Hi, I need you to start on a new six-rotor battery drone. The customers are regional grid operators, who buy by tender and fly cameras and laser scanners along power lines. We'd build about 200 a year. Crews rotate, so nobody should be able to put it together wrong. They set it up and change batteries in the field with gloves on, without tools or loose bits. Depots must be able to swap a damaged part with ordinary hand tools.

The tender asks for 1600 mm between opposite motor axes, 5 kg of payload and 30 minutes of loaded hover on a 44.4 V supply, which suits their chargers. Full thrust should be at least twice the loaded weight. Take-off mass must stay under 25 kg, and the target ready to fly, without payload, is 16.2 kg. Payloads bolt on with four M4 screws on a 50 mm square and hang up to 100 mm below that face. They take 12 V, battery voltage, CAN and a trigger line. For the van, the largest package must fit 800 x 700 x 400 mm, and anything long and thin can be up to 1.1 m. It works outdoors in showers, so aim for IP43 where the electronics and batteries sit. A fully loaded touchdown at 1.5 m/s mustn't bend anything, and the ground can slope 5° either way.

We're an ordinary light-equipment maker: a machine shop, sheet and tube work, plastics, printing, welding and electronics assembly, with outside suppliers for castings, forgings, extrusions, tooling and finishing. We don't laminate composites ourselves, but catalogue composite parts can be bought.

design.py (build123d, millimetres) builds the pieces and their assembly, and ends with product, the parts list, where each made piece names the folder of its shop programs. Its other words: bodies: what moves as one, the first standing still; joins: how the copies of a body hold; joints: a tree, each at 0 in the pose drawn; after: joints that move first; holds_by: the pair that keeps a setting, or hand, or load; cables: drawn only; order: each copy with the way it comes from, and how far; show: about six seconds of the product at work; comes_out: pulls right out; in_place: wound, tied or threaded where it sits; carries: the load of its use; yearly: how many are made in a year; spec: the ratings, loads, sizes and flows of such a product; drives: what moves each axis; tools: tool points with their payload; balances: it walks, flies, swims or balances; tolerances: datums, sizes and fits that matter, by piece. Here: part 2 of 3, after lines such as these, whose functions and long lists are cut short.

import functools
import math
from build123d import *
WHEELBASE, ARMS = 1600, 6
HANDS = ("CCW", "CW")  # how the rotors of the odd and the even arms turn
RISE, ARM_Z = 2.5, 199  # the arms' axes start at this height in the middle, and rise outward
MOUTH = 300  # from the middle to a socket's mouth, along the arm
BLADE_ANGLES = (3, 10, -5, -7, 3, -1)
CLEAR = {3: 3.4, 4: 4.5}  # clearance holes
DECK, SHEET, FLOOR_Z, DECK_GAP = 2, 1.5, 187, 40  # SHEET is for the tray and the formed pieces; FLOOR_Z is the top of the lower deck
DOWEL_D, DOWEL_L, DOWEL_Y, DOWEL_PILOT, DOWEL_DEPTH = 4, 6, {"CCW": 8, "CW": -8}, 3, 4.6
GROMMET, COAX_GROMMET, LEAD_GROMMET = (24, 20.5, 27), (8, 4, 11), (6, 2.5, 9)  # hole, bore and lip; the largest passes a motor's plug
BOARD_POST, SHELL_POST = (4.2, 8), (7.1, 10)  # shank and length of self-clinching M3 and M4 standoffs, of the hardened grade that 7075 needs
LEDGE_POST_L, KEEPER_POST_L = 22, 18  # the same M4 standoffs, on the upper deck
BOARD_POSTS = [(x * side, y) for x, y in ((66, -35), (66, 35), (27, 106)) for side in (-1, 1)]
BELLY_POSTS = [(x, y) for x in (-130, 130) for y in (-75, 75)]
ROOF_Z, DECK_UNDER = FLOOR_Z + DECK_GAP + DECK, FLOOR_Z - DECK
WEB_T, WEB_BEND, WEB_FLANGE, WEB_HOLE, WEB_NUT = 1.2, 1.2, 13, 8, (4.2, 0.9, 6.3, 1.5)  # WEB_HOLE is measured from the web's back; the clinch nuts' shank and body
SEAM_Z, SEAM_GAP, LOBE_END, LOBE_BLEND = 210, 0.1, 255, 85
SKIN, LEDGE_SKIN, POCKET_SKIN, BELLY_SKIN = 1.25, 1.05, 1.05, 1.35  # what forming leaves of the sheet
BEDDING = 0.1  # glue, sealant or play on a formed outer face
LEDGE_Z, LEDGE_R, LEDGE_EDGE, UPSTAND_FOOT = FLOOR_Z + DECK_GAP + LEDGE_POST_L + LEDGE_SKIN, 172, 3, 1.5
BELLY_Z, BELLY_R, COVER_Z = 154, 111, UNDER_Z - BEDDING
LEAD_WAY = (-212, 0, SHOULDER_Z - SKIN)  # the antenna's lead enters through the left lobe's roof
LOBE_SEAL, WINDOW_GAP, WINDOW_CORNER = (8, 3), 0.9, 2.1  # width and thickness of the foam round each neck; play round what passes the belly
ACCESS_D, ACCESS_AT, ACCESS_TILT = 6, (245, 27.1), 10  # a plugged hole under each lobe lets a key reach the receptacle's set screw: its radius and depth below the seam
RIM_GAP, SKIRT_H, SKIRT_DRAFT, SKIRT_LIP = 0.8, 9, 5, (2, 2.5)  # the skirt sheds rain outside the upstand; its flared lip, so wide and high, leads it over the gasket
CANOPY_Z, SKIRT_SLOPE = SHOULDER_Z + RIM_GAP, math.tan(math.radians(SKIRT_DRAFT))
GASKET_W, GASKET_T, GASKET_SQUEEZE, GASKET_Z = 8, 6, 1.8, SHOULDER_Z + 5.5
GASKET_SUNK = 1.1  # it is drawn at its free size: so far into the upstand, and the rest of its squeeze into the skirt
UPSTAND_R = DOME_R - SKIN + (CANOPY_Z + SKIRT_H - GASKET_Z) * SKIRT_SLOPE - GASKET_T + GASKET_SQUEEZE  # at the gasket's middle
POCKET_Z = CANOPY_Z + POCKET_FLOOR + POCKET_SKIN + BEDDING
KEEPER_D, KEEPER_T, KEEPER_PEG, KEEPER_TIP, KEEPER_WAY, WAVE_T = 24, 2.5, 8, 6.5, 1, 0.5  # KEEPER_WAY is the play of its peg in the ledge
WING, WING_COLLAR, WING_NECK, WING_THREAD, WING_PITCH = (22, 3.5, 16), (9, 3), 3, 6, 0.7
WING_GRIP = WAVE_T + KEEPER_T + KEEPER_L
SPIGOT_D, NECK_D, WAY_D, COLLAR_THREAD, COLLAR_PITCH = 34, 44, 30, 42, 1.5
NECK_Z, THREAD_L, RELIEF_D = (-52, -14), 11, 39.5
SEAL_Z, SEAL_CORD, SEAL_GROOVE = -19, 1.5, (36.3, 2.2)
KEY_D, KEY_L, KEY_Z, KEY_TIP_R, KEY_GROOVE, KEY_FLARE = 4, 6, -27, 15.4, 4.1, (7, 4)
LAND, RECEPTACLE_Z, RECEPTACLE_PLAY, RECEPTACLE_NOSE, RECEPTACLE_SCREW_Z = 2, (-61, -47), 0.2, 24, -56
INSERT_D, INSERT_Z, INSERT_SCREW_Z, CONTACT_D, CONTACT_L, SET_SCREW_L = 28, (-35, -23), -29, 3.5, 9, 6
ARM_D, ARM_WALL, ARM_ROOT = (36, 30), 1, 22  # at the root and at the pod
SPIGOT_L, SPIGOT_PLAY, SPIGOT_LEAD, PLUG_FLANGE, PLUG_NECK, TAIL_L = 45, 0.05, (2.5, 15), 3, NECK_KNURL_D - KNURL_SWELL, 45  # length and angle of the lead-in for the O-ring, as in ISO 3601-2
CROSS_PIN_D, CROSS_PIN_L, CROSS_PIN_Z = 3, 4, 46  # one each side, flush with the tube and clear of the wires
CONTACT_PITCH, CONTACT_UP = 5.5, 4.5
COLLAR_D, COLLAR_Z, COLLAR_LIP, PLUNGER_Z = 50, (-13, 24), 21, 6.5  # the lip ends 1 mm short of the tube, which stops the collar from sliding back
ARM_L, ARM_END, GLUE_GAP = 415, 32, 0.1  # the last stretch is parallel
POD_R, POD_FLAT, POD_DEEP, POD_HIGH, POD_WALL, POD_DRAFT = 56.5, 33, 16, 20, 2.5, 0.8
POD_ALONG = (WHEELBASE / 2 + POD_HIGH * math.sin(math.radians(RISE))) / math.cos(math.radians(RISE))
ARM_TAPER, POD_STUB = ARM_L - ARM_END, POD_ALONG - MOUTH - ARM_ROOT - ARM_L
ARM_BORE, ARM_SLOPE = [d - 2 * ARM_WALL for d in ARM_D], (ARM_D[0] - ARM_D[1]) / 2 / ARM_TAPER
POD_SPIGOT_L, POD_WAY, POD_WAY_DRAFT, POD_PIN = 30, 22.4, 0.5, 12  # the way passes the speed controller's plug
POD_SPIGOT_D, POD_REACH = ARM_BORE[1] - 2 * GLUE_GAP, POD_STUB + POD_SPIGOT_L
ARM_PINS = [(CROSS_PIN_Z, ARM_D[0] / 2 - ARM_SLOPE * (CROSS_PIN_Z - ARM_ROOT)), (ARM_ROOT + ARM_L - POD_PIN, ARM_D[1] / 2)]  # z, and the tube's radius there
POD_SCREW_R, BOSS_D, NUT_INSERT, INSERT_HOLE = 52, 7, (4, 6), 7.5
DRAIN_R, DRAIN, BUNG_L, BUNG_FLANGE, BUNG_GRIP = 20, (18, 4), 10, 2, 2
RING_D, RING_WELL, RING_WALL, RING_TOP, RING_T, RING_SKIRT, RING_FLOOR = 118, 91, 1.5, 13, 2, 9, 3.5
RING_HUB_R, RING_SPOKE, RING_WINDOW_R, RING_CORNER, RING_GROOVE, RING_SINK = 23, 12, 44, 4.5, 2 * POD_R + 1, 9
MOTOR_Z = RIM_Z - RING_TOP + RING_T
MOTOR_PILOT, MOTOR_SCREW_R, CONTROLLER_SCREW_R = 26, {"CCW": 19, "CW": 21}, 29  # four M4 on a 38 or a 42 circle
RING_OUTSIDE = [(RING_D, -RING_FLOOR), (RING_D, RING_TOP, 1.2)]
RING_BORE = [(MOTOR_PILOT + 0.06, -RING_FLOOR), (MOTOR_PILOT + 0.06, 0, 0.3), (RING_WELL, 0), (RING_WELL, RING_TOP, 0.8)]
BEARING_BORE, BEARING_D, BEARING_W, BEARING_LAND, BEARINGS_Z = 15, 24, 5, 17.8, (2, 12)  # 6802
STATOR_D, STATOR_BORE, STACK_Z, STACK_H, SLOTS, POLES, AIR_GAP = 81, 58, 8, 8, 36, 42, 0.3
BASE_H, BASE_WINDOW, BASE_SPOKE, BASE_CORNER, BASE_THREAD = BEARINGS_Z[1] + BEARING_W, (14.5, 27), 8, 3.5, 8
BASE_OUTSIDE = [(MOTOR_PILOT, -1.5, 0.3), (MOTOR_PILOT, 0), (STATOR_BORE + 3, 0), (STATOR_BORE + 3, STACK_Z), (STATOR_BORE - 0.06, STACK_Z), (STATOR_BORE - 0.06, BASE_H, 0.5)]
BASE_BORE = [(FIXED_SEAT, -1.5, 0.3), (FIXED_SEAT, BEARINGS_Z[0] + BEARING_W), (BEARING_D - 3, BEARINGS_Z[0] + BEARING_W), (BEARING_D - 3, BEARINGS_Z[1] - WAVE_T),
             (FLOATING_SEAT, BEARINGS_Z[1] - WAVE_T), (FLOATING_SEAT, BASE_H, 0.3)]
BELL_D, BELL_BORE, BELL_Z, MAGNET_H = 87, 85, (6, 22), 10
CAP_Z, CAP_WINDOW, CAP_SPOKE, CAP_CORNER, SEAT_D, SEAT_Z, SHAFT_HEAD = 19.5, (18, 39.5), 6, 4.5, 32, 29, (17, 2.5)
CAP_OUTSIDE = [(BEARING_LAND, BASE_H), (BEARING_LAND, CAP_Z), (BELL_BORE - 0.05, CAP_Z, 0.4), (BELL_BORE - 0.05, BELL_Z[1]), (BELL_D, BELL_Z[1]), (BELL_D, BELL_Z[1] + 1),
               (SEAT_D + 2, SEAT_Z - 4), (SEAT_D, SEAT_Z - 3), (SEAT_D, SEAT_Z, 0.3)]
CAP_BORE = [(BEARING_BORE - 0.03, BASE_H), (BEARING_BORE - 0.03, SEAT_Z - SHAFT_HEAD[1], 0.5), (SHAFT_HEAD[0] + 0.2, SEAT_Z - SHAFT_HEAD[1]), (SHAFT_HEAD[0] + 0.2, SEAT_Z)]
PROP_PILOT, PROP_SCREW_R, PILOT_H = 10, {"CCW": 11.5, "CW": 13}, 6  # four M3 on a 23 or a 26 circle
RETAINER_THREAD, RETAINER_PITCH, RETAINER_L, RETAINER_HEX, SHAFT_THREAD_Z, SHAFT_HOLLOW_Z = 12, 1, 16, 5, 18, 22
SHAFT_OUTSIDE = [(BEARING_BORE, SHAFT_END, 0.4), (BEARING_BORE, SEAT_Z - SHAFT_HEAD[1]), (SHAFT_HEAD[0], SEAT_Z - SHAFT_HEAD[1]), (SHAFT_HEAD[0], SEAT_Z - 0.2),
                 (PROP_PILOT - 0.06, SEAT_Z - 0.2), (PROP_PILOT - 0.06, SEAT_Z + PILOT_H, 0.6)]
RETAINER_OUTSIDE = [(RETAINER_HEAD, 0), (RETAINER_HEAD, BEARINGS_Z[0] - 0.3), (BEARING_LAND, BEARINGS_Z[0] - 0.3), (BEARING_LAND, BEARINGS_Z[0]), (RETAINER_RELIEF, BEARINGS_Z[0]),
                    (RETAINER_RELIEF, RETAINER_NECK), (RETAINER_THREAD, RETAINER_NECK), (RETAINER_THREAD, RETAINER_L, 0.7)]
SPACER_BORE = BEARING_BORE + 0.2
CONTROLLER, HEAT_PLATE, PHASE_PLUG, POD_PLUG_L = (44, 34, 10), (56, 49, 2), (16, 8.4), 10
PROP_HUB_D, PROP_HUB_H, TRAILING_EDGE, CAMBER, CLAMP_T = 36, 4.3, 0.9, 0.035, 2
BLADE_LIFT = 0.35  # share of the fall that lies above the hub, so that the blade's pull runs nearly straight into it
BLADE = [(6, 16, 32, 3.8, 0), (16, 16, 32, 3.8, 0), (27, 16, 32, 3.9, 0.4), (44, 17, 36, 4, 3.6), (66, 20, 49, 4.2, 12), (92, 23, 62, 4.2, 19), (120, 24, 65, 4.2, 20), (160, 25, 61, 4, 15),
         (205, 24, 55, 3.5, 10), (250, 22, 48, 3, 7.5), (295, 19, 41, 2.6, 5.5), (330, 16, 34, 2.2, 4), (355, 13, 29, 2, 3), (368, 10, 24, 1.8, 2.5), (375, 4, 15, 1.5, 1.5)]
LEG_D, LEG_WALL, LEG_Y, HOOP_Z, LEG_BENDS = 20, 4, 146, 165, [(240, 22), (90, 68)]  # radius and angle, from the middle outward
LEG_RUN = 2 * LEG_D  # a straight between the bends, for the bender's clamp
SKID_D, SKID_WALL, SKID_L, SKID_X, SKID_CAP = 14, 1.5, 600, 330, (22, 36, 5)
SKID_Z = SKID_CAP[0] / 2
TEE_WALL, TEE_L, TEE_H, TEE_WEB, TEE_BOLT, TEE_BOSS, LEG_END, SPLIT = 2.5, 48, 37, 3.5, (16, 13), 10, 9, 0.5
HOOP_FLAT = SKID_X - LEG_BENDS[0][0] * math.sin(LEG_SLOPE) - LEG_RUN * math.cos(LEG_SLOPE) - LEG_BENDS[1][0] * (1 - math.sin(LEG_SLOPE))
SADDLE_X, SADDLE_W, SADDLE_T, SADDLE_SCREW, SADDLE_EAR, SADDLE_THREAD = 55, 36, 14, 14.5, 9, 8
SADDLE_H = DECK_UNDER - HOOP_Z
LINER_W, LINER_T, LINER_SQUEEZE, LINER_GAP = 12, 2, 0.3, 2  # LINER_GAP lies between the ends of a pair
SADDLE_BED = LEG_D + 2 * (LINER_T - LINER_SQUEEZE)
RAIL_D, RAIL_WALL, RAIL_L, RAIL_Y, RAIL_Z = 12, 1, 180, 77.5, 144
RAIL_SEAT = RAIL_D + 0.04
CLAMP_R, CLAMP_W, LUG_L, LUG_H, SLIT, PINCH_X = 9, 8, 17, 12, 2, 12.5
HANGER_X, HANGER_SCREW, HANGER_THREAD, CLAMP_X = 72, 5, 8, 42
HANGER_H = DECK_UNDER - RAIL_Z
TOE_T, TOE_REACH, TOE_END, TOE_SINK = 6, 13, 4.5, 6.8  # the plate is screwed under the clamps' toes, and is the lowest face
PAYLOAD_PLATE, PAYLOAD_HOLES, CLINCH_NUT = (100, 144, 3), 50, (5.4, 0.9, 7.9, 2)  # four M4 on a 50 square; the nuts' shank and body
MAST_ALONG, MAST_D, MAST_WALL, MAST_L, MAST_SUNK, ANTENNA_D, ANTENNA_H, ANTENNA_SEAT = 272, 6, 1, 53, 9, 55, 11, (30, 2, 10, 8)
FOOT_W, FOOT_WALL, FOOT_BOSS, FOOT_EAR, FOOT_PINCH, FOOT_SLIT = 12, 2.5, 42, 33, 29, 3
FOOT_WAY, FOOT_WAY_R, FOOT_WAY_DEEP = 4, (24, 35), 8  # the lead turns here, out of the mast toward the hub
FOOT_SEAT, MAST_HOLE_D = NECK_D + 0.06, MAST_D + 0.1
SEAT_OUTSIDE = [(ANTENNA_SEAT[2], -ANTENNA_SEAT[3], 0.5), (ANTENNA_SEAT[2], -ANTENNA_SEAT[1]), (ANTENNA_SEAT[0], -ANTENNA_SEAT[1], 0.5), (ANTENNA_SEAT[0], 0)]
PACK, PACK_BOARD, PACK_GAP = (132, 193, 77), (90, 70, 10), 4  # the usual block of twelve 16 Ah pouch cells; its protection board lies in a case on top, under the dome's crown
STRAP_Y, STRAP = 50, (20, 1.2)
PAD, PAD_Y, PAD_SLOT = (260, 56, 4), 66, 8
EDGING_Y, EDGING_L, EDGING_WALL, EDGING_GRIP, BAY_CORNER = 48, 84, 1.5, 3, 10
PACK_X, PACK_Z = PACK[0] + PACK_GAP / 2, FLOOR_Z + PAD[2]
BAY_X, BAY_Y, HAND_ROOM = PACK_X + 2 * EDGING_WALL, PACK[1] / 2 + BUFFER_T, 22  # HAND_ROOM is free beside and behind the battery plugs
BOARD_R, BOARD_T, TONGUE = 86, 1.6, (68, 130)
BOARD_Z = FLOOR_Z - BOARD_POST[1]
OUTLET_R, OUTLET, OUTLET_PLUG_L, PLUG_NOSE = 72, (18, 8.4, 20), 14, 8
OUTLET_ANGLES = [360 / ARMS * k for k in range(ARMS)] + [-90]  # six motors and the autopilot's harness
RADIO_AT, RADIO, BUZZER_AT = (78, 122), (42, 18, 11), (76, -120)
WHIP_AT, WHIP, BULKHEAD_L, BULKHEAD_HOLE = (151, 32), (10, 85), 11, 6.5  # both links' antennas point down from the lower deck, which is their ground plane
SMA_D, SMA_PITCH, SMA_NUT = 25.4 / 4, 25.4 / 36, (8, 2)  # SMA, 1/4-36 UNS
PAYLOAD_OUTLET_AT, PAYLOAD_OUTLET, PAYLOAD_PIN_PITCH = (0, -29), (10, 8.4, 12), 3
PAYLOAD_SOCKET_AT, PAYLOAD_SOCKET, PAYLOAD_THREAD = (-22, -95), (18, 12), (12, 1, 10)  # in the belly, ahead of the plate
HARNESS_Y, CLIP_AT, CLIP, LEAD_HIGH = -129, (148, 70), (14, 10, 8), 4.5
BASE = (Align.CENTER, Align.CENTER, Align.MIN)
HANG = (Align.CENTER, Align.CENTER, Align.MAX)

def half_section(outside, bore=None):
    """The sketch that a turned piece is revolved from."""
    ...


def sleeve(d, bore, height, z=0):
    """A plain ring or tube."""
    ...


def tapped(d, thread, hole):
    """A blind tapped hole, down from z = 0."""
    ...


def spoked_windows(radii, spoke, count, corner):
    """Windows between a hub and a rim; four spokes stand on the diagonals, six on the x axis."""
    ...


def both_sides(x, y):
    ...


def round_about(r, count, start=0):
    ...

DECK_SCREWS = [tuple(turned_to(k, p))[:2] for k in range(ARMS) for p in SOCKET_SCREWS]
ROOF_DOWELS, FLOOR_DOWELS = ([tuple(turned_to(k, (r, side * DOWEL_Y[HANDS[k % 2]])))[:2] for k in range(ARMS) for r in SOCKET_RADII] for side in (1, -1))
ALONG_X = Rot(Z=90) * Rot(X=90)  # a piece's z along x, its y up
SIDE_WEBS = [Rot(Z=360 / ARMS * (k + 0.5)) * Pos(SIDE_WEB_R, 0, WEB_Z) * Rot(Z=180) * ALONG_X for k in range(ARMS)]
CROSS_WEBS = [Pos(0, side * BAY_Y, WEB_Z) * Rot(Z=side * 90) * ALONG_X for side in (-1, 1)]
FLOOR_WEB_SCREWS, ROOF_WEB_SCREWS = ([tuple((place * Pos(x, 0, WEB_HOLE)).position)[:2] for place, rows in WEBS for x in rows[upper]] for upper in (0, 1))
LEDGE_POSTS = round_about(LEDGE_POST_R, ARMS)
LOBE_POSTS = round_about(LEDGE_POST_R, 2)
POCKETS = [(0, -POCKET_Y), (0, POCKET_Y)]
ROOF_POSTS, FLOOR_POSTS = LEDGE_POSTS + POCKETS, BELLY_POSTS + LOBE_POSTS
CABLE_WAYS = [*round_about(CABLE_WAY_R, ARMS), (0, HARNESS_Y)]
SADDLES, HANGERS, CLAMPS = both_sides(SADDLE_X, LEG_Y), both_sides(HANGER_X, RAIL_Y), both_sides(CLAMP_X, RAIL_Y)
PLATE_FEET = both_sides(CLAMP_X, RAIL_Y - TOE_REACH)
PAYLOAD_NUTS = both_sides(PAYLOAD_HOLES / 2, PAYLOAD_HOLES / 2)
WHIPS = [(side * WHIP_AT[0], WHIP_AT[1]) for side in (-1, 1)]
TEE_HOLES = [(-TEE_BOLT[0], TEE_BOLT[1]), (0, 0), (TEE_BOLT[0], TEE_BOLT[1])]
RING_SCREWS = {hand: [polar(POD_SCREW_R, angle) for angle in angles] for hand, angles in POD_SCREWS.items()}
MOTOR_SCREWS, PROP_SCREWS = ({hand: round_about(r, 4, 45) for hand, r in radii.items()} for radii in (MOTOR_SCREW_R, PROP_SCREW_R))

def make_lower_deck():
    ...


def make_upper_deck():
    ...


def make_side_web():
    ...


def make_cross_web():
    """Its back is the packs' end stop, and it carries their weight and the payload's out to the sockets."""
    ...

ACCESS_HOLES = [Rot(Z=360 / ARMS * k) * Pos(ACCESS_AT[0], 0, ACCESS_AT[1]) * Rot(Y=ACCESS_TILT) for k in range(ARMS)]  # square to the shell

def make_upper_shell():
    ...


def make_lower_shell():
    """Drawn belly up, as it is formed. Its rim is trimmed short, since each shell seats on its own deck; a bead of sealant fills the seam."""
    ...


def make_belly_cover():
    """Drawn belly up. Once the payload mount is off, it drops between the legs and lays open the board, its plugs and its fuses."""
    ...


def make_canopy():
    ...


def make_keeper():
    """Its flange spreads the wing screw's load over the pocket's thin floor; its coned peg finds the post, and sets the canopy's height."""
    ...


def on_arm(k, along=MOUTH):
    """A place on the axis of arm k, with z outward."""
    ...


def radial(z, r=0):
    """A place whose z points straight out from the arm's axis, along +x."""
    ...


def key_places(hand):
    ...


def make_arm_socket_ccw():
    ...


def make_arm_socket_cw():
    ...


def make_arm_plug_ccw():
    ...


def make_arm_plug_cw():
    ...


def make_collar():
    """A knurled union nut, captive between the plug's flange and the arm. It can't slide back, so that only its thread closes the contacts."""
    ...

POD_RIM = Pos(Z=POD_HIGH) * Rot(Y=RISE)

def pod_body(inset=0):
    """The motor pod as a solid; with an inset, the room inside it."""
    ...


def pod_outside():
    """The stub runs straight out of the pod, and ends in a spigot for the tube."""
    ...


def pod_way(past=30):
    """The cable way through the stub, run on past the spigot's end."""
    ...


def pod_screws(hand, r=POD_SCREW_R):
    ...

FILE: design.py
def pod_room(hand):
    """The room in the pod: round its four bosses, down their cored holes and out through the drains."""
    top = POD_HIGH + 5
    with BuildPart(mode=Mode.PRIVATE) as room:
        add(pod_body(POD_WALL))
        with BuildSketch(Plane.XY.offset(top)), Locations(*pod_screws(hand, POD_SCREW_R + 3)):
            SlotCenterToCenter(6, BOSS_D)
        extrude(amount=-top - POD_DEEP, taper=-POD_DRAFT, mode=Mode.SUBTRACT)
        with Locations(*[Pos(Z=top) * place for place in pod_screws(hand, POD_SCREW_R - 0.2)]):
            Cone(1.3, 1.6, top + 3, align=HANG)
        with BuildSketch(Plane.XY.offset(POD_WALL - POD_DEEP)), PolarLocations(DRAIN_R, 6, 30):
            SlotOverall(*DRAIN)
        extrude(amount=-POD_WALL, taper=2)
    return room.part


def motor_pod(hand):
    with BuildPart(mode=Mode.PRIVATE) as pod:
        add(pod_outside())
        add(pod_room(hand), mode=Mode.SUBTRACT)
        add(pod_way(), mode=Mode.SUBTRACT)
        with Locations(*[POD_RIM * place for place in pod_screws(hand)]):
            Hole(NUT_INSERT[0] / 2, INSERT_HOLE)
            with Locations((0, 0, -INSERT_HOLE)):
                Cone(0.3, NUT_INSERT[0] / 2, 1, align=HANG, mode=Mode.SUBTRACT)
        with Locations((-POD_STUB - POD_PIN, 0, 0)):
            Cylinder(CROSS_PIN_D / 2 - 0.01, ARM_D[0], rotation=(90, 0, 0), mode=Mode.SUBTRACT)
    return pod.part


def make_pod_ccw():
    with BuildPart() as pod:
        add(motor_pod("CCW"))
    return pod.part


def make_pod_cw():
    with BuildPart() as pod:
        add(motor_pod("CW"))
    return pod.part


def ring_windows():
    return spoked_windows((RING_HUB_R, RING_WINDOW_R), RING_SPOKE, 4, RING_CORNER)


def pod_ring(hand):
    """Carries the motor above and the speed controller below; its skirt laps the pod's rim."""
    with BuildPart(mode=Mode.PRIVATE) as ring:
        revolve(half_section(RING_OUTSIDE, RING_BORE).faces(), Axis.Z)
        add(sleeve(RING_D + 2, RING_WELL + 2 * RING_WALL, RING_TOP - RING_SKIRT + RING_FLOOR, -RING_FLOOR), mode=Mode.SUBTRACT)
        add(sleeve(RING_GROOVE, RING_WELL + 2 * RING_WALL, RING_TOP - RING_T), mode=Mode.SUBTRACT)
        extrude(ring_windows(), -RING_FLOOR, mode=Mode.SUBTRACT)
        with Locations(*pod_screws(hand)):
            Hole(CLEAR[3] / 2)
        with PolarLocations(CONTROLLER_SCREW_R, 2, 45):
            Hole(1.5)
        with Locations(Pos(Z=-RING_FLOOR) * Rot(X=180)), PolarLocations(MOTOR_SCREW_R[hand], 4, 45):
            CounterSinkHole(CLEAR[4] / 2, RING_SINK / 2, counter_sink_angle=90)
    return ring.part


def make_pod_ring_ccw():
    with BuildPart() as ring:
        add(pod_ring("CCW"))
    return ring.part


def make_pod_ring_cw():
    with BuildPart() as ring:
        add(pod_ring("CW"))
    return ring.part


# ======== Motor and propeller

def base_windows():
    return spoked_windows(BASE_WINDOW, BASE_SPOKE, 4, BASE_CORNER)


def motor_base(hand):
    with BuildPart(mode=Mode.PRIVATE) as base:
        revolve(half_section(BASE_OUTSIDE, BASE_BORE).faces(), Axis.Z)
        extrude(base_windows(), BASE_H, mode=Mode.SUBTRACT)
        with Locations(Rot(X=180)), PolarLocations(MOTOR_SCREW_R[hand], 4, 45):
            add(tapped(4, BASE_THREAD, BASE_THREAD + 2), mode=Mode.SUBTRACT)
    return base.part


def make_motor_base_ccw():
    with BuildPart() as base:
        add(motor_base("CCW"))
    return base.part


def make_motor_base_cw():
    with BuildPart() as base:
        add(motor_base("CW"))
    return base.part


def cap_windows():
    return spoked_windows(CAP_WINDOW, CAP_SPOKE, 6, CAP_CORNER)


def rotor_cap(hand):
    """Once shaft, flux ring and magnets are in, the bell is balanced to ISO 21940 G2.5 with putty under these spokes."""
    with BuildPart(mode=Mode.PRIVATE) as cap:
        revolve(half_section(CAP_OUTSIDE, CAP_BORE).faces(), Axis.Z)
        extrude(cap_windows(), SEAT_Z, mode=Mode.SUBTRACT)
        with Locations((0, 0, SEAT_Z)), PolarLocations(PROP_SCREW_R[hand], 4, 45):
            Hole(1.5)
    return cap.part


def make_rotor_cap_ccw():
    with BuildPart() as cap:
        add(rotor_cap("CCW"))
    return cap.part


def make_rotor_cap_cw():
    with BuildPart() as cap:
        add(rotor_cap("CW"))
    return cap.part


def make_flux_ring():
    with BuildPart() as ring:
        add(sleeve(BELL_D, BELL_BORE, BELL_Z[1] - BELL_Z[0], BELL_Z[0]))
    return ring.part


def make_motor_shaft():
    with BuildPart() as shaft:
        revolve(half_section(SHAFT_OUTSIDE).faces(), Axis.Z)
        Cylinder(RETAINER_THREAD / 2, SHAFT_THREAD_Z, align=BASE, mode=Mode.SUBTRACT)
        Cylinder((RETAINER_THREAD - RETAINER_PITCH) / 2, SHAFT_HOLLOW_Z, align=BASE, mode=Mode.SUBTRACT)
    return shaft.part


def make_bearing_spacer():
    with BuildPart() as spacer:
        add(sleeve(BEARING_LAND, SPACER_BORE, BEARINGS_Z[1] - BEARINGS_Z[0] - BEARING_W, BEARINGS_Z[0] + BEARING_W))
    return spacer.part


def make_shaft_retainer():
    """Set with thread lock. It clamps the inner rings and carries the lift into the lower bearing; the propeller's torque does not pass through it."""
    with BuildPart() as retainer:
        revolve(half_section(RETAINER_OUTSIDE).faces(), Axis.Z)
        with BuildSketch():
            RegularPolygon(RETAINER_HEX / 2, 6, major_radius=False)
        extrude(amount=RETAINER_L, mode=Mode.SUBTRACT)
    return retainer.part


def camber_line(row, t):
    """The middle line of a blade section, from t = 0 at the leading edge to 1 at the trailing edge."""
    r, lead, chord, _, fall = row
    return Vector(r, lead - chord * t, PROP_HUB_H / 2 + fall * (BLADE_LIFT - t) + 4 * CAMBER * chord * t * (1 - t) * min(1, fall / chord / 0.1) * (r > 50))


def blade_section(row):
    """An aerofoil with a blunt trailing edge; toward the hub it fills out to an oval."""
    thick, oval, points = row[3], max(0, min(1, (70 - row[0]) / 48)), []
    for k in range(-8, 9):
        t = (1 - math.cos(math.pi * k / 8)) / 2
        form = (1 - oval) * 2.6 * math.sqrt(t) * (1 - t) + oval * 2 * math.sqrt(t * (1 - t))
        half = ((thick - TRAILING_EDGE * 0.7) * form + TRAILING_EDGE * math.sqrt(t)) / 2
        points.append(camber_line(row, t) + Vector(0, 0, math.copysign(half, k)))
    return Wire([Edge.make_spline(points, parameters=list(range(17))), Edge.make_line(points[-1], points[0])])


@functools.cache
def anticlockwise_propeller(screw_r):
    blade = Solid.make_loft([blade_section(row) for row in BLADE])
    with BuildPart(mode=Mode.PRIVATE) as propeller:
        Cylinder(PROP_HUB_D / 2, PROP_HUB_H, rotation=(0, 0, 90), align=BASE)
        with PolarLocations(0, 2):
            add(blade)
        Hole(PROP_PILOT / 2)
        with PolarLocations(screw_r, 4, 45):
            Hole(CLEAR[3] / 2)
    return propeller.part


def make_propeller_ccw():
    with BuildPart() as propeller:
        add(anticlockwise_propeller(PROP_SCREW_R["CCW"]))
    return propeller.part


def make_propeller_cw():
    other_hand = anticlockwise_propeller(PROP_SCREW_R["CW"])
    with BuildPart() as propeller:
        mirror(other_hand, Plane.XZ)
    return propeller.part


def make_clamp_plate():
    """Bored for both hands; it is turned by 45 degrees on clockwise propellers."""
    with BuildPart() as plate:
        with BuildSketch():
            Circle(PROP_HUB_D / 2 - 1)
            Circle(PROP_PILOT / 2 + 0.15, mode=Mode.SUBTRACT)
            for r, start in zip(PROP_SCREW_R.values(), (45, 0)):
                with PolarLocations(r, 4, start):
                    Circle(CLEAR[3] / 2, mode=Mode.SUBTRACT)
        extrude(amount=CLAMP_T)
    return plate.part


# ======== Landing gear

def hoop_path():
    """The middle line of half a hoop, from its crown to the tee."""
    with BuildLine(Plane.XZ, mode=Mode.PRIVATE) as path:
        run = Line((0, 0), (HOOP_FLAT, 0))
        run = JernArc(run @ 1, run % 1, LEG_BENDS[0][0], -LEG_BENDS[0][1])
        run = Line(run @ 1, run @ 1 + (run % 1) * LEG_RUN)
        run = JernArc(run @ 1, run % 1, LEG_BENDS[1][0], -LEG_BENDS[1][1])
        Line(run @ 1, (SKID_X, SKID_Z + LEG_END - HOOP_Z))
    return path.line


def make_leg_hoop():
    with BuildPart() as hoop:
        with BuildSketch(Plane.YZ):
            Circle(LEG_D / 2)
            Circle(LEG_D / 2 - LEG_WALL, mode=Mode.SUBTRACT)
        sweep(path=hoop_path())
        mirror(about=Plane.YZ)
    return hoop.part

def saddle_outline():
    with BuildSketch(mode=Mode.PRIVATE) as outline:
        Rectangle(SADDLE_W, SADDLE_H, align=(Align.CENTER, Align.MIN))
        Circle(SADDLE_BED / 2, mode=Mode.SUBTRACT)
    return outline.sketch


def make_leg_saddle():
    """The hoop's axis is z; y points up to the deck."""
    with BuildPart() as saddle:
        extrude(saddle_outline(), SADDLE_T / 2, both=True)
        with Locations(Rot(X=90), Pos(Y=SADDLE_H) * Rot(X=-90)), GridLocations(2 * SADDLE_SCREW, 0, 2, 1):
            add(tapped(3, SADDLE_THREAD, SADDLE_H), mode=Mode.SUBTRACT)
    return saddle.part


def saddle_cap_outline():
    with BuildSketch(mode=Mode.PRIVATE) as outline:
        Circle(SADDLE_BED / 2 + 2)
        Rectangle(SADDLE_W, 2 * SADDLE_EAR)
        Rectangle(SADDLE_W, SADDLE_BED, align=(Align.CENTER, Align.MAX), mode=Mode.INTERSECT)
        fillet([v for v in outline.vertices() if v.Y < -1 and 1 < abs(v.X) < SADDLE_BED / 2 + 2], 1.6)
        Circle(SADDLE_BED / 2, mode=Mode.SUBTRACT)
    return outline.sketch


def make_saddle_cap():
    with BuildPart() as cap:
        extrude(saddle_cap_outline(), SADDLE_T / 2, both=True)
        with GridLocations(2 * SADDLE_SCREW, 0, 2, 1):
            Cylinder(CLEAR[3] / 2, SADDLE_BED, rotation=(90, 0, 0), mode=Mode.SUBTRACT)
    return cap.part


def tee_tubes(wall, past):
    """The skid along x and the leg along y, grown by a wall and run on past the tee's ends."""
    with BuildPart(mode=Mode.PRIVATE) as tubes:
        Cylinder(SKID_D / 2 + wall, TEE_L + 2 * past, rotation=(0, 90, 0))
        with BuildSketch():
            Polygon((0, 0), (SKID_D / 2 + wall - 0.5, 0), (LEG_D / 2 + wall, LEG_END), (LEG_D / 2 + wall, TEE_H + past), (0, TEE_H + past), align=None)
        revolve(axis=Axis.Y)
    return tubes.part


def tee_body():
    """Half a tee as a solid, with its web and drafted ends."""
    with BuildPart(mode=Mode.PRIVATE) as body:
        add(tee_tubes(TEE_WALL, 1))
        Cone(4.2, 3.5, TEE_BOSS, align=BASE)
        with BuildSketch(Plane.XY.offset(SPLIT)):
            Polygon((-TEE_L / 2 + 1, 0), (TEE_L / 2 - 1, 0), (TEE_L / 2 - 1, TEE_BOLT[1]), (LEG_D / 2, TEE_H - 4), (-LEG_D / 2, TEE_H - 4), (-TEE_L / 2 + 1, TEE_BOLT[1]), align=None)
        extrude(amount=TEE_WEB - SPLIT, taper=2)
        with BuildSketch(Plane.XY.offset(SPLIT)), Locations((0, TEE_H)):
            Rectangle(TEE_L, 2 * TEE_H, align=(Align.CENTER, Align.MAX))
        extrude(amount=LEG_D, taper=1.5, mode=Mode.INTERSECT)
    return body.part


def make_tee_half():
    with BuildPart() as half:
        add(tee_body())
        add(tee_tubes(0, 5), mode=Mode.SUBTRACT)
        with Locations(*TEE_HOLES):
            Hole(CLEAR[3] / 2)
    return half.part


def make_skid():
    with BuildPart() as skid:
        add(sleeve(SKID_D, SKID_D - 2 * SKID_WALL, SKID_L))
        with Locations(*[Pos(Z=SKID_L / 2 + side * LEG_Y) * Rot(Y=90) for side in (-1, 1)]):
            Hole(CLEAR[3] / 2)
    return skid.part


# ======== Payload mount and antenna

def clamp_outline(size, corner, align):
    """A ring round the rail with a lug for its pinch screw, and a block for what it is screwed to."""
    with BuildSketch(mode=Mode.PRIVATE) as outline:
        Circle(CLAMP_R)
        Rectangle(LUG_L, LUG_H, align=(Align.MIN, Align.CENTER))
        with Locations(corner):
            Rectangle(*size, align=align)
        fillet([v for v in outline.vertices() if Vector(v).length < CLAMP_R + 2 and min(abs(v.X), abs(v.Y)) > 1], 2.2)
    return outline.sketch


def hanger_outline():
    return clamp_outline((2 * CLAMP_R, HANGER_H), (0, 0), (Align.CENTER, Align.MIN))


def toe_outline():
    return clamp_outline((TOE_REACH + TOE_END, TOE_T), (0, -CLAMP_R), (Align.MAX, Align.MIN))


def pinch_clamp(outline):
    with BuildPart(mode=Mode.PRIVATE) as clamp:
        extrude(outline, CLAMP_W / 2, both=True)
        Hole(RAIL_SEAT / 2)
        Box(LUG_L, SLIT, CLAMP_W, align=(Align.MIN, Align.CENTER, Align.CENTER), mode=Mode.SUBTRACT)
        for d, way in ((3, -90), (CLEAR[3], 90)):
            with Locations(Pos(X=PINCH_X) * Rot(X=way)):
                Cylinder(d / 2, LUG_H, align=BASE, mode=Mode.SUBTRACT)
    return clamp.part


def hanger_slot():
    with BuildSketch(mode=Mode.PRIVATE) as slot:
        with Locations((0, HANGER_H / 2 + 2.5)):  # wholly inside the belly
            SlotOverall(14, 9, rotation=90)
    return slot.sketch


def make_rail_hanger():
    with BuildPart() as hanger:
        add(pinch_clamp(hanger_outline()))
        with Locations(*[Pos(side * HANGER_SCREW, HANGER_H) * Rot(X=-90) for side in (-1, 1)]):
            add(tapped(3, HANGER_THREAD, HANGER_THREAD + 1.5), mode=Mode.SUBTRACT)
        extrude(hanger_slot(), CLAMP_W, both=True, mode=Mode.SUBTRACT)
    return hanger.part


def make_rail_clamp():
    with BuildPart() as clamp:
        add(pinch_clamp(toe_outline()))
        with Locations(Pos(-TOE_REACH, -CLAMP_R) * Rot(X=90)):
            Hole(1.5, TOE_T)
    return clamp.part


def make_payload_rail():
    with BuildPart() as rail:
        add(sleeve(RAIL_D, RAIL_D - 2 * RAIL_WALL, RAIL_L))
    return rail.part


def payload_plate_outline():
    with BuildSketch(mode=Mode.PRIVATE) as outline:
        RectangleRounded(*PAYLOAD_PLATE[:2], 8)
        Circle(18, mode=Mode.SUBTRACT)
        with GridLocations(0, 98, 1, 2):
            RectangleRounded(44, 22, 8, mode=Mode.SUBTRACT)
    return outline.sketch


def make_payload_plate():
    with BuildPart() as plate:
        extrude(payload_plate_outline(), PAYLOAD_PLATE[2])
        with Locations(*PAYLOAD_NUTS):
            Hole(CLINCH_NUT[0] / 2)
        with Locations(Rot(X=180)), Locations(*PLATE_FEET):
            CounterSinkHole(CLEAR[3] / 2, TOE_SINK / 2, counter_sink_angle=90)
    return plate.part


def mast_foot_outline():
    with BuildSketch(mode=Mode.PRIVATE) as outline:
        Circle(NECK_D / 2 + FOOT_WALL)
        with Locations((-FOOT_BOSS, 0)):
            Rectangle(FOOT_BOSS + FOOT_EAR, FOOT_W, align=(Align.MIN, Align.CENTER))
        fillet([v for v in outline.vertices() if abs(v.X) < NECK_D / 2 + FOOT_WALL and abs(v.Y) > 1], 2.2)
    return outline.sketch


MAST_HOLE = Pos(-FOOT_BOSS, 0, FOOT_W / 2) * Rot(Y=RISE - 90)  # plumb, on the rising socket


def foot_way():
    with BuildSketch(mode=Mode.PRIVATE) as way:
        with Locations((-sum(FOOT_WAY_R) / 2, 0)):
            SlotOverall(FOOT_WAY_R[1] - FOOT_WAY_R[0], FOOT_WAY)
    return way.sketch


def make_mast_foot():
    """A slit ring for the socket's neck."""
    with BuildPart() as foot:
        extrude(mast_foot_outline(), FOOT_W)
        Hole(FOOT_SEAT / 2)
        Box(FOOT_EAR, FOOT_SLIT, FOOT_W, align=(Align.MIN, Align.CENTER, Align.MIN), mode=Mode.SUBTRACT)
        for d, way in ((3, -90), (CLEAR[3], 90)):
            with Locations(Pos(FOOT_PINCH, 0, FOOT_W / 2) * Rot(X=way)):
                Cylinder(d / 2, FOOT_W, align=BASE, mode=Mode.SUBTRACT)
        extrude(foot_way(), FOOT_WAY_DEEP, mode=Mode.SUBTRACT)
        with Locations(MAST_HOLE):
            Hole(MAST_HOLE_D / 2, MAST_SUNK)
            with Locations((0, 0, -MAST_SUNK)):
                Cone(0, MAST_HOLE_D / 2, 0.3 * MAST_HOLE_D, align=HANG, mode=Mode.SUBTRACT)
    return foot.part


def make_mast():
    with BuildPart() as mast:
        add(sleeve(MAST_D, MAST_D - 2 * MAST_WALL, MAST_L))
    return mast.part


def make_antenna_seat():
    with BuildPart() as seat:
        revolve(half_section(SEAT_OUTSIDE).faces(), Axis.Z)
        Hole(MAST_HOLE_D / 2)
    return seat.part


# ======== Bought parts, modelled simply

def make_button_screw(d, length):
    """ISO 7380."""
    with BuildPart() as screw:
        with BuildSketch(Plane.XZ):
            with BuildLine():
                Polyline((0.39 * d, 0.55 * d), (0, 0.55 * d), (0, -length), (0.38 * d, -length), (d / 2, 0.12 * d - length), (d / 2, 0), (0.95 * d, 0), (0.95 * d, 0.08 * d))
                RadiusArc((0.95 * d, 0.08 * d), (0.39 * d, 0.55 * d), -d)
            make_face()
        revolve(axis=Axis.Z)
        with BuildSketch(Plane.XY.offset(0.55 * d)):
            RegularPolygon((d + 1) / 4, 6, major_radius=False)
        extrude(amount=-0.35 * d, mode=Mode.SUBTRACT)
    return screw.part


def make_countersunk_screw(d, length):
    """ISO 10642."""
    with BuildPart() as screw:
        revolve(half_section([(d, -length, 0.1 * d), (d, -0.62 * d), (2.24 * d, 0)]).faces(), Axis.Z)
        with BuildSketch():
            RegularPolygon((d + 1) / 4, 6, major_radius=False)
        extrude(amount=-0.44 * d, mode=Mode.SUBTRACT)
    return screw.part


def make_set_screw(d, length):
    """ISO 4026."""
    with BuildPart() as screw:
        revolve(half_section([(d, -length, 0.12 * d), (d, 0)]).faces(), Axis.Z)
        with BuildSketch():
            RegularPolygon(d / 4, 6, major_radius=False)
        extrude(amount=-0.7 * d, mode=Mode.SUBTRACT)
    return screw.part


def make_wing_screw():
    """Its shank is turned down above the thread."""
    tip = -WING_GRIP - WING_THREAD
    with BuildPart() as screw:
        with BuildSketch(Plane.XZ), Locations((0, WING_COLLAR[1] - 1)):
            RectangleRounded(WING[0], WING[2] - WING_COLLAR[1] + 1, 5, align=(Align.CENTER, Align.MIN))
        extrude(amount=WING[1] / 2, both=True)
        revolve(half_section([(4, tip, 0.4), (4, -WING_GRIP), (WING_NECK, -WING_GRIP), (WING_NECK, 0), (WING_COLLAR[0], 0), (*WING_COLLAR, 0.5)]).faces(), Axis.Z)
    return screw.part


def make_clinch_nut(d, size):
    shank, sunk, body, height = size
    with BuildPart() as nut:
        revolve(half_section([(shank, -sunk), (shank, 0), (body, 0), (body, height)], [(d, -sunk), (d, height)]).faces(), Axis.Z)
    return nut.part


def make_hexagon(across, bore, height, crown=0):
    """A nut or spacer; the crown holds a lock nut's nylon ring."""
    with BuildPart() as nut:
        with BuildSketch():
            RegularPolygon(across / 2, 6, major_radius=False)
        extrude(amount=height)
        if crown:
            Cylinder(0.45 * across, height + crown, align=BASE)
        Hole(bore / 2)
    return nut.part


def make_dowel(d, length):
    """ISO 2338."""
    with BuildPart() as pin:
        Cylinder(d / 2, length, align=BASE)
        chamfer(pin.edges().filter_by(GeomType.CIRCLE), d / 10)
    return pin.part


def make_ring(d, bore, height, z=0):
    with BuildPart() as ring:
        add(sleeve(d, bore, height, z))
    return ring.part


def make_case(length, width, height, corner=3):
    """The case of an electronic unit, a connector or a battery."""
    with BuildPart() as case:
        with BuildSketch():
            RectangleRounded(length, width, corner)
        extrude(amount=height)
        chamfer(case.edges().group_by(Axis.Z)[-1], corner / 4)
    return case.part


def make_battery():
    with BuildPart() as battery:
        add(make_case(*PACK, 6))
        with Locations((0, 0, PACK[2])):
            add(make_case(*PACK_BOARD, 6))
    return battery.part


def keyed_nose(size, grip=0):
    """The section of a plug's nose; two cut corners let it in one way only."""
    with BuildSketch(mode=Mode.PRIVATE) as nose:
        Rectangle(size[0] - 2.4, size[1] - 2.4 + grip)
        chamfer(nose.vertices().group_by(Axis.X)[0], 2)
    return nose.sketch


def make_socket(size):
    with BuildPart() as socket:
        add(make_case(*size, 1))
        extrude(Pos(Z=size[2]) * keyed_nose(size), -PLUG_NOSE - 0.5, mode=Mode.SUBTRACT)
    return socket.part


def make_plug(size, length):
    with BuildPart() as plug:
        add(make_case(*size[:2], length, 1))
        extrude(keyed_nose(size, grip=0.04), -PLUG_NOSE)
    return plug.part


def make_o_ring():
    with BuildPart() as seal:
        Torus((SPIGOT_D + SEAL_GROOVE[0]) / 4, SEAL_CORD / 2)
    return seal.part


CONTACTS = [(-CONTACT_UP, n * CONTACT_PITCH) for n in (-1, 0, 1)]  # minus, signal pair, plus


def make_arm():
    """The tube, from the socket's mouth outward; its pin holes are reamed through at assembly."""
    levels = (ARM_ROOT, ARM_ROOT + ARM_TAPER, ARM_ROOT + ARM_L)
    with BuildPart() as arm:
        revolve(half_section(*[list(zip((root, end, end), levels)) for root, end in (ARM_D, ARM_BORE)]).faces(), Axis.Z)
        with Locations(*[(0, 0, z) for z, _ in ARM_PINS]):
            Cylinder(CROSS_PIN_D / 2, 2 * ARM_D[0], rotation=(90, 0, 0), mode=Mode.SUBTRACT)
    return arm.part


def make_arm_receptacle():
    """Its nose reaches into the spigot, and its contacts have flared mouths."""
    body, face = WAY_D - 2 * RECEPTACLE_PLAY, INSERT_Z[0] - 0.5
    with BuildPart() as receptacle:
        revolve(half_section([(body, RECEPTACLE_Z[0], 0.3), (body, RECEPTACLE_Z[1]), (RECEPTACLE_NOSE, RECEPTACLE_Z[1]), (RECEPTACLE_NOSE, face, 1)]).faces(), Axis.Z)
        with Locations(*[(x, y, face) for x, y in CONTACTS]):
            CounterSinkHole(CONTACT_D / 2 + 0.05, CONTACT_D / 2 + 0.8, CONTACT_L + 1)
        with Locations(radial(RECEPTACLE_SCREW_Z, body / 2)):
            Hole(1.6, 3.5)
    return receptacle.part


def make_arm_connector():
    """Its pins lie sheltered inside the spigot."""
    with BuildPart() as connector:
        revolve(half_section([(INSERT_D - 0.1, INSERT_Z[0]), (INSERT_D - 0.1, INSERT_Z[1], 0.3)]).faces(), Axis.Z)
        with Locations(*[(x, y, INSERT_Z[0]) for x, y in CONTACTS]):
            Cylinder(CONTACT_D / 2, CONTACT_L, align=HANG)
        chamfer(connector.edges().group_by(Axis.Z)[0], 0.6)
        with Locations(radial(INSERT_SCREW_Z, INSERT_D / 2)):
            Hole(1.52, 3.5)
    return connector.part


def make_plunger():
    """Its ball rides on the plug's knurled neck. It seats on nothing, so a nylon patch on its thread keeps it as it is set."""
    with BuildPart() as plunger:
        revolve(half_section([(0.8, 0), (1.5, 0.4), (3, 0.4), (3, 7.4)]).faces(), Axis.Z)
        with Locations((0, 0, 7.4)):
            Box(0.5, 3, 1.4, mode=Mode.SUBTRACT)
    return plunger.part


def make_stator():
    with BuildPart() as stator:
        with BuildSketch(Plane.XY.offset(STACK_Z)):
            Circle(STATOR_D / 2)
            Circle(STATOR_BORE / 2, mode=Mode.SUBTRACT)
            with PolarLocations(STATOR_BORE / 2 + 2.5, SLOTS, 180 / SLOTS):
                Polygon((0, -1.4), (8, -2.1), (8, -0.7), (10, -0.7), (10, 0.7), (8, 0.7), (8, 2.1), (0, 1.4), align=None, mode=Mode.SUBTRACT)
        extrude(amount=STACK_H)
    return stator.part


def make_winding():
    """One coil round each tooth, joined by the ring of their leads."""
    r = STATOR_BORE / 2 + 2.7
    with BuildPart() as winding:
        with Locations((0, 0, STACK_Z + STACK_H / 2)), PolarLocations(r + 3.7, SLOTS):
            Box(7.2, 5.3, STACK_H + 5)
            with Locations((0, 0, -0.2)):
                Box(7.2, 2.8, STACK_H + 0.4, mode=Mode.SUBTRACT)
        add(sleeve(2 * r + 4, 2 * r + 1, 1.5, STACK_Z - 2))
    return winding.part


def make_magnet_ring():
    with BuildPart() as magnets:
        with BuildSketch(Plane.XY.offset(STACK_Z + (STACK_H - MAGNET_H) / 2)):
            Circle(BELL_BORE / 2 - 0.03)
            Circle(STATOR_D / 2 + AIR_GAP, mode=Mode.SUBTRACT)
            with PolarLocations(STATOR_D / 2 + AIR_GAP, POLES):
                Rectangle(2.2, 1, mode=Mode.SUBTRACT)
        extrude(amount=MAGNET_H)
    return magnets.part


CONTROLLER_PORTS = [Rot(Z=angle) * Pos(CONTROLLER[0] / 2, 0, -HEAT_PLATE[2] - CONTROLLER[2] / 2) * ALONG_X for angle in (0, 180)]  # for the arm's lead, and for the motor's


def make_speed_controller():
    """Hangs from its heat plate, with a socket in each end."""
    with BuildPart() as controller:
        with BuildSketch():
            RectangleRounded(*HEAT_PLATE[:2], 4)
            with PolarLocations(CONTROLLER_SCREW_R, 2, 45):
                Circle(CLEAR[3] / 2, mode=Mode.SUBTRACT)
        extrude(amount=-HEAT_PLATE[2])
        with BuildSketch():
            RectangleRounded(*CONTROLLER[:2], 4)
        extrude(amount=-HEAT_PLATE[2] - CONTROLLER[2])
        for port, size in zip(CONTROLLER_PORTS, (OUTLET, PHASE_PLUG)):
            extrude(port * keyed_nose(size), -PLUG_NOSE - 0.5, mode=Mode.SUBTRACT)
    return controller.part


def make_saddle_liner():
    """A strip as it lies in its bed, at its free thickness."""
    with BuildPart() as liner:
        add(sleeve(SADDLE_BED, SADDLE_BED - 2 * LINER_T, LINER_W, -LINER_W / 2))
        split(bisect_by=Plane.ZX.offset(LINER_GAP / 2))
    return liner.part


def make_skid_cap():
    with BuildPart() as cap:
        with Locations((0, 0, SKID_CAP[2])):
            Cylinder(SKID_CAP[0] / 2, SKID_CAP[1], align=HANG)
        fillet(cap.edges().filter_by(GeomType.CIRCLE), 3)
        Cylinder(SKID_D / 2 - 0.25, SKID_CAP[1], align=HANG, mode=Mode.SUBTRACT)
    return cap.part


def make_strap():
    """A loop round both packs and the lower deck."""
    height = DECK + PAD[2] + PACK[2]
    with BuildPart() as strap:
        with BuildSketch(Plane.XZ):
            RectangleRounded(2 * (PACK_X + STRAP[1]), height + 2 * STRAP[1], 0.8 + STRAP[1])
            RectangleRounded(2 * PACK_X, height, 0.8, mode=Mode.SUBTRACT)
        extrude(amount=STRAP[0] / 2, both=True)
    return strap.part


def make_edging():
    """A channel for the deck's edge, which comes in along -y."""
    with BuildPart() as edging:
        with BuildSketch(Plane.YZ):
            with Locations((-EDGING_WALL, 0)):
                RectangleRounded(EDGING_WALL + EDGING_GRIP, DECK + 2 * EDGING_WALL, 1, align=(Align.MIN, Align.CENTER))
            Rectangle(EDGING_GRIP, DECK - 0.2, align=(Align.MIN, Align.CENTER), mode=Mode.SUBTRACT)
        extrude(amount=EDGING_L / 2, both=True)
    return edging.part


def make_gasket():
    """A D section, stuck round the upstand with its ends glued together. Its round back lets the skirt slide over it; it is hollow"""
    with BuildPart() as gasket:
        with BuildSketch(Plane.XZ), Locations(Pos(UPSTAND_R - GASKET_SUNK, 0) * Rot(Z=SKIRT_DRAFT)):
            SlotOverall(2 * GASKET_T, GASKET_W)
            Rectangle(GASKET_T, GASKET_W, align=(Align.MIN, Align.CENTER), mode=Mode.INTERSECT)
        revolve(axis=Axis.Z)
    return gasket.part


def make_access_plug():
    """z = 0 is the shell's outer face; its barb snaps in behind the wall."""
    stem, wall = ACCESS_D + 0.2, -BELLY_SKIN - BEDDING
    with BuildPart() as plug:
        revolve(half_section([(ACCESS_D - 1, wall - 1.5), (ACCESS_D + 1.2, wall), (stem, wall), (stem, 0), (ACCESS_D + 4, 0), (ACCESS_D + 4, 1.2, 0.6)]).faces(), Axis.Z)
    return plug.part


def make_grommet(size, panel):
    """For a panel from z = 0 up."""
    hole, bore, lip = size
    outside = [(lip, -2, 0.8), (lip, 0), (hole + 0.2, 0), (hole + 0.2, panel), (lip, panel), (lip, panel + 2, 0.8)]
    with BuildPart() as grommet:
        revolve(half_section(outside, [(bore, -2, 0.5), (bore, panel + 2, 0.5)]).faces(), Axis.Z)
    return grommet.part


WIRES = (3.5, 2.5, 3.5)


def make_bung():
    """Bored for the three wires. Its flange seats on the end of the pod's spigot, and it keeps rain out of the tube."""
    core, rib, flange = POD_WAY - 0.4, POD_WAY + BUNG_GRIP, POD_SPIGOT_D - 0.4
    ribs = [(d, z + step) for z in (1, BUNG_L / 2) for d, step in ((core, 0), (rib, 1), (rib, 2.5), (core, 3.5))]
    with BuildPart() as bung:
        revolve(half_section([(flange, -BUNG_FLANGE), (flange, 0), (core, 0), *ribs, (core, BUNG_L)]).faces(), Axis.Z)
        for (_, y), d in zip(CONTACTS, WIRES):
            with Locations((0, y)):
                Hole(d / 2)
    return bung.part


def make_cable_clip():
    with BuildPart() as clip:
        add(make_case(*CLIP, 1))
        with Locations((0, 0, LEAD_HIGH)):
            Box(CLIP[0] - 4, CLIP[1], 3.2, mode=Mode.SUBTRACT)
            Box(2, CLIP[1], CLIP[2], align=BASE, mode=Mode.SUBTRACT)
    return clip.part


def make_antenna():
    """A flat puck."""
    with BuildPart() as antenna:
        Cylinder(ANTENNA_D / 2, ANTENNA_H, align=BASE)
        fillet(antenna.edges().filter_by(GeomType.CIRCLE), 4.5)
    return antenna.part


def make_safety_switch():
    """The knob on the puck. It stands above the blades, where a standing operator reaches it."""
    with BuildPart() as switch:
        Cone(3.5, 2.5, 8, align=BASE)
    return switch.part


def make_bulkhead():
    """An SMA jack on its pigtail; z = 0 is the deck's top."""
    with BuildPart() as bulkhead:
        with BuildSketch():
            RegularPolygon(SMA_NUT[0] / 2, 6, major_radius=False)
        extrude(amount=SMA_NUT[1])
        revolve(half_section([(SMA_D, -BULKHEAD_L, 0.4), (SMA_D, 0), (4, 0), (4, BULKHEAD_L)]).faces(), Axis.Z)
    return bulkhead.part


WHIP_THREAD = BULKHEAD_L - DECK - SMA_NUT[1] + 1


def make_whip():
    d, length = WHIP
    with BuildPart() as whip:
        revolve(half_section([(0.6 * d, -length, 1), (0.8 * d, -3 * d), (d, -2.5 * d), (d, 0, 0.5)]).faces(), Axis.Z)
        Hole(SMA_D / 2, WHIP_THREAD)
    return whip.part


def make_payload_socket():
    """Fitted from inside; z = 0 is the belly's inner face."""
    d, _, length = PAYLOAD_THREAD
    with BuildPart() as socket:
        revolve(half_section([(d, -length, 0.5), (d, 0), (PAYLOAD_SOCKET[0], 0), (*PAYLOAD_SOCKET, 1.5)]).faces(), Axis.Z)
        with Locations(Pos(Z=-length) * Rot(X=180)):
            Hole(d / 2 - 1.8, length - 3)
    return socket.part


def make_buzzer():
    with BuildPart() as buzzer:
        Cylinder(9, 9, align=BASE)
        with Locations((0, 0, 9)):
            Hole(1.5, 2)
    return buzzer.part


# ======== Places

SIX = range(ARMS)
UP, DOWN, FLIP = (0, 0, 1), (0, 0, -1), Rot(X=180)
MOUTHS = [on_arm(k) for k in SIX]
KEYS = [mouth * place * radial(KEY_Z, KEY_TIP_R) for k, mouth in enumerate(MOUTHS) for place in key_places(HANDS[k % 2])]
PINS = [mouth * Rot(Z=side * 90) * radial(z, r - CROSS_PIN_L) for mouth in MOUTHS for z, r in ARM_PINS for side in (-1, 1)]
MOTORS = [Rot(Z=360 / ARMS * k) * Pos(WHEELBASE / 2, 0, MOTOR_Z) for k in SIX]
CONTROLLERS = [motor * Pos(Z=-RING_FLOOR) for motor in MOTORS]
ROTORS = [motor * Rot(Z=90 + angle) for motor, angle in zip(MOTORS, BLADE_ANGLES)]
PODS = [Rot(Z=360 / ARMS * k) * Pos(Z=ARM_Z) * Rot(Y=-RISE) * Pos(X=POD_ALONG) for k in SIX]
TEES = both_sides(SKID_X, LEG_Y)
HANGER_PLACES = [Pos(x, y, RAIL_Z) * Rot(Z=180 * (y > 0)) * ALONG_X for x, y in HANGERS]
CLAMP_PLACES = [Pos(x, y, RAIL_Z) * Rot(Z=180 * (y < 0)) * ALONG_X for x, y in CLAMPS]
EDGINGS = [Pos(x, y, ROOF_Z - DECK / 2) * Rot(Z=math.copysign(90, -x)) for x, y in both_sides(BAY_X, EDGING_Y)]
PACK_SEATS = [(side * (PACK_X - PACK[0] / 2), 0) for side in (-1, 1)]
BUFFERS = [web * Pos(X=x) * FLIP for web in CROSS_WEBS for x, _ in PACK_SEATS]
MAST_FOOT = on_arm(3, MAST_ALONG)
BOARD_FACE = BOARD_Z - BOARD_T
LEAD_Z = BOARD_FACE - OUTLET[1] / 2
OUTLET_PLACES = [Rot(Z=angle) * Pos(OUTLET_R, 0, LEAD_Z) * ALONG_X for angle in OUTLET_ANGLES]
PAYLOAD_PORT = Pos(*PAYLOAD_OUTLET_AT, LEAD_Z) * Rot(Z=-90) * ALONG_X
WING_Z = POCKET_Z + KEEPER_T + WAVE_T


def at(points, z, turn=Location()):
    return [Pos(x, y, z) * turn for x, y in points]


def on_each(frames, places):
    return [frame * place for frame in frames for place in places]


def on_each_hand(frames, points, z, turn=Location()):
    """The points that belong to the hand of each arm's rotor."""
    return [frame * place for k, frame in enumerate(frames) for place in at(points[HANDS[k % 2]], z, turn)]


if __name__ == "__main__":
    m3x5, m3x6, m3x8, m3x12, m3x16, m3x25, m4x8 = (make_button_screw(d, length) for d, length in ((3, 5), (3, 6), (3, 8), (3, 12), (3, 16), (3, 25), (4, 8)))
    lock_nut, set_screw = make_hexagon(5.5, 3, 2.4, 1.6), make_set_screw(3, SET_SCREW_L)
    radio, whip, outlet, outlet_plug = make_case(*RADIO), make_whip(), make_socket(OUTLET), make_plug(OUTLET, OUTLET_PLUG_L)

    def copies(piece, places):
        return [place * piece for place in places]

    assembly = Compound(children=[
        Pos(Z=DECK_UNDER) * make_lower_deck(),  # Lower deck-1
        Pos(Z=ROOF_Z - DECK) * make_upper_deck(),  # Upper deck-1
        *copies(make_side_web(), SIDE_WEBS),  # Side web
        *copies(make_cross_web(), CROSS_WEBS),  # Cross web
        *copies(make_clinch_nut(3, WEB_NUT), at(FLOOR_WEB_SCREWS, FLOOR_Z + WEB_T) + at(ROOF_WEB_SCREWS, ROOF_Z - DECK - WEB_T, FLIP)),  # Web nut
        *copies(m3x6, at(FLOOR_WEB_SCREWS, DECK_UNDER, FLIP) + at(ROOF_WEB_SCREWS, ROOF_Z)),  # Web screw, thread lock
        *copies(make_arm_socket_ccw(), MOUTHS[0::2]),  # Arm socket CCW
        *copies(make_arm_socket_cw(), MOUTHS[1::2]),  # Arm socket CW
        *copies(make_dowel(DOWEL_D, DOWEL_L), at(FLOOR_DOWELS, DECK_UNDER) + at(ROOF_DOWELS, ROOF_Z, FLIP)),  # Deck dowel
        *copies(m4x8, at(DECK_SCREWS, DECK_UNDER, FLIP) + at(DECK_SCREWS, ROOF_Z)),  # Deck screw, thread lock
        *copies(make_dowel(KEY_D, KEY_L), KEYS),  # Key pin
        *copies(make_o_ring(), [on_arm(k, MOUTH + SEAL_Z) for k in SIX]),  # Socket seal
        *copies(make_arm_receptacle(), MOUTHS),  # Arm receptacle
        *copies(set_screw, on_each(MOUTHS, [radial(RECEPTACLE_SCREW_Z, WAY_D / 2 + SET_SCREW_L / 2)])),  # Receptacle screw, thread lock

        *copies(make_ring(NECK_D + 2 * LOBE_SEAL[1], NECK_D, LOBE_SEAL[0]), on_each(MOUTHS, [Pos(Z=NECK_Z[0])])),  # Lobe seal
        *copies(make_ring(BOARD_POST[0], 3, BOARD_POST[1]), at(BOARD_POSTS, FLOOR_Z, FLIP)),  # Board post
        *copies(make_ring(SHELL_POST[0], 4, SHELL_POST[1]), at(FLOOR_POSTS, FLOOR_Z, FLIP)),  # Shell post
        *copies(make_ring(SHELL_POST[0], 4, LEDGE_POST_L), at(LEDGE_POSTS, ROOF_Z - DECK)),  # Ledge post
        *copies(make_ring(SHELL_POST[0], 4, KEEPER_POST_L), at(POCKETS, ROOF_Z - DECK)),  # Keeper post
        *copies(make_grommet(GROMMET, DECK), at(CABLE_WAYS, DECK_UNDER)),  # Deck grommet
        *copies(make_grommet(COAX_GROMMET, DECK), at(WHIPS, ROOF_Z - DECK)),  # Coax grommet
        Pos(Z=SEAM_Z) * make_upper_shell(),  # Upper shell-1
        Pos(Z=SEAM_Z) * FLIP * make_lower_shell(),  # Lower shell-1
        *copies(make_access_plug(), on_each([Pos(Z=SEAM_Z) * FLIP], ACCESS_HOLES)),  # Access plug
        Pos(Z=COVER_Z) * FLIP * make_belly_cover(),  # Belly cover-1
        Pos(*LEAD_WAY) * make_grommet(LEAD_GROMMET, SKIN),  # Lead grommet-1
        *copies(m4x8, at(BELLY_POSTS, COVER_Z - BELLY_SKIN, FLIP) + at(LOBE_POSTS, COVER_Z, FLIP) + at(LEDGE_POSTS, LEDGE_Z)),  # Shell screw, nylon patch
        Pos(Z=GASKET_Z) * make_gasket(),  # Gasket-1
        Pos(Z=CANOPY_Z) * make_canopy(),  # Canopy-1
        *copies(make_keeper(), at(POCKETS, POCKET_Z)),  # Keeper
        *copies(make_ring(9, 4.3, WAVE_T), at(POCKETS, WING_Z - WAVE_T)),  # Wing washer
        *copies(make_wing_screw(), at(POCKETS[:1], WING_Z) + at(POCKETS[1:], WING_Z, Rot(Z=90))),  # Wing screw

        *copies(make_arm_plug_ccw(), MOUTHS[0::2]),  # Arm plug CCW
        *copies(make_arm_plug_cw(), MOUTHS[1::2]),  # Arm plug CW
        *copies(make_arm_connector(), MOUTHS),  # Arm connector
        *copies(set_screw, on_each(MOUTHS, [radial(INSERT_SCREW_Z, SPIGOT_D / 2 - 0.3)])),  # Connector screw, thread lock
        *copies(make_collar(), MOUTHS),  # Collar
        *copies(make_plunger(), on_each(MOUTHS, [radial(PLUNGER_Z, PLUG_NECK / 2)])),  # Collar plunger
        *copies(make_dowel(CROSS_PIN_D, CROSS_PIN_L), PINS),  # Cross pin
        *copies(make_arm(), MOUTHS),  # Arm
        *copies(make_pod_ccw(), PODS[0::2]),  # Pod CCW
        *copies(make_pod_cw(), PODS[1::2]),  # Pod CW
        *copies(make_bung(), [on_arm(k, POD_ALONG - POD_REACH) for k in SIX]),  # Cable bung
        *copies(make_ring(NUT_INSERT[0], 3, NUT_INSERT[1], -NUT_INSERT[1]), on_each_hand(MOTORS, RING_SCREWS, RING_TOP - RING_T)),  # Pod insert
        *copies(make_pod_ring_ccw(), MOTORS[0::2]),  # Pod ring CCW
        *copies(make_pod_ring_cw(), MOTORS[1::2]),  # Pod ring CW
        *copies(m3x8, on_each_hand(MOTORS, RING_SCREWS, RING_TOP)),  # Ring screw, thread lock
        *copies(make_speed_controller(), CONTROLLERS),  # Speed controller
        *copies(make_plug(OUTLET, POD_PLUG_L), on_each(CONTROLLERS, CONTROLLER_PORTS[:1])),  # Drive plug
        *copies(make_plug(PHASE_PLUG, POD_PLUG_L), on_each(CONTROLLERS, CONTROLLER_PORTS[1:])),  # Phase plug
        *copies(m3x5, on_each(CONTROLLERS, at(round_about(CONTROLLER_SCREW_R, 2, 45), -HEAT_PLATE[2], FLIP))),  # Controller screw, thread lock

        *copies(make_motor_base_ccw(), MOTORS[0::2]),  # Motor base CCW
        *copies(make_motor_base_cw(), MOTORS[1::2]),  # Motor base CW
        *copies(make_countersunk_screw(4, 10), on_each_hand(MOTORS, MOTOR_SCREWS, -RING_FLOOR, FLIP)),  # Motor screw, thread lock
        *copies(make_stator(), MOTORS),  # Motor stator
        *copies(make_winding(), MOTORS),  # Stator winding
        *copies(make_ring(BEARING_D, 18.3, BEARING_W), on_each(MOTORS, [Pos(Z=z) for z in BEARINGS_Z])),  # Bearing outer ring
        *copies(make_ring(17.9, BEARING_BORE, BEARING_W), on_each(ROTORS, [Pos(Z=z) for z in BEARINGS_Z])),  # Bearing inner ring
        *copies(make_ring(BEARING_D - 0.4, 20, WAVE_T), [motor * Pos(Z=BEARINGS_Z[1] - WAVE_T) for motor in MOTORS]),  # Wave washer
        *copies(make_bearing_spacer(), ROTORS),  # Bearing spacer
        *copies(make_motor_shaft(), ROTORS),  # Motor shaft
        *copies(make_shaft_retainer(), ROTORS),  # Shaft retainer
        *copies(make_rotor_cap_ccw(), ROTORS[0::2]),  # Rotor cap CCW
        *copies(make_rotor_cap_cw(), ROTORS[1::2]),  # Rotor cap CW
        *copies(make_flux_ring(), ROTORS),  # Flux ring
        *copies(make_magnet_ring(), ROTORS),  # Rotor magnets
        *copies(make_propeller_ccw(), [rotor * Pos(Z=SEAT_Z) for rotor in ROTORS[0::2]]),  # Propeller CCW
        *copies(make_propeller_cw(), [rotor * Pos(Z=SEAT_Z) for rotor in ROTORS[1::2]]),  # Propeller CW
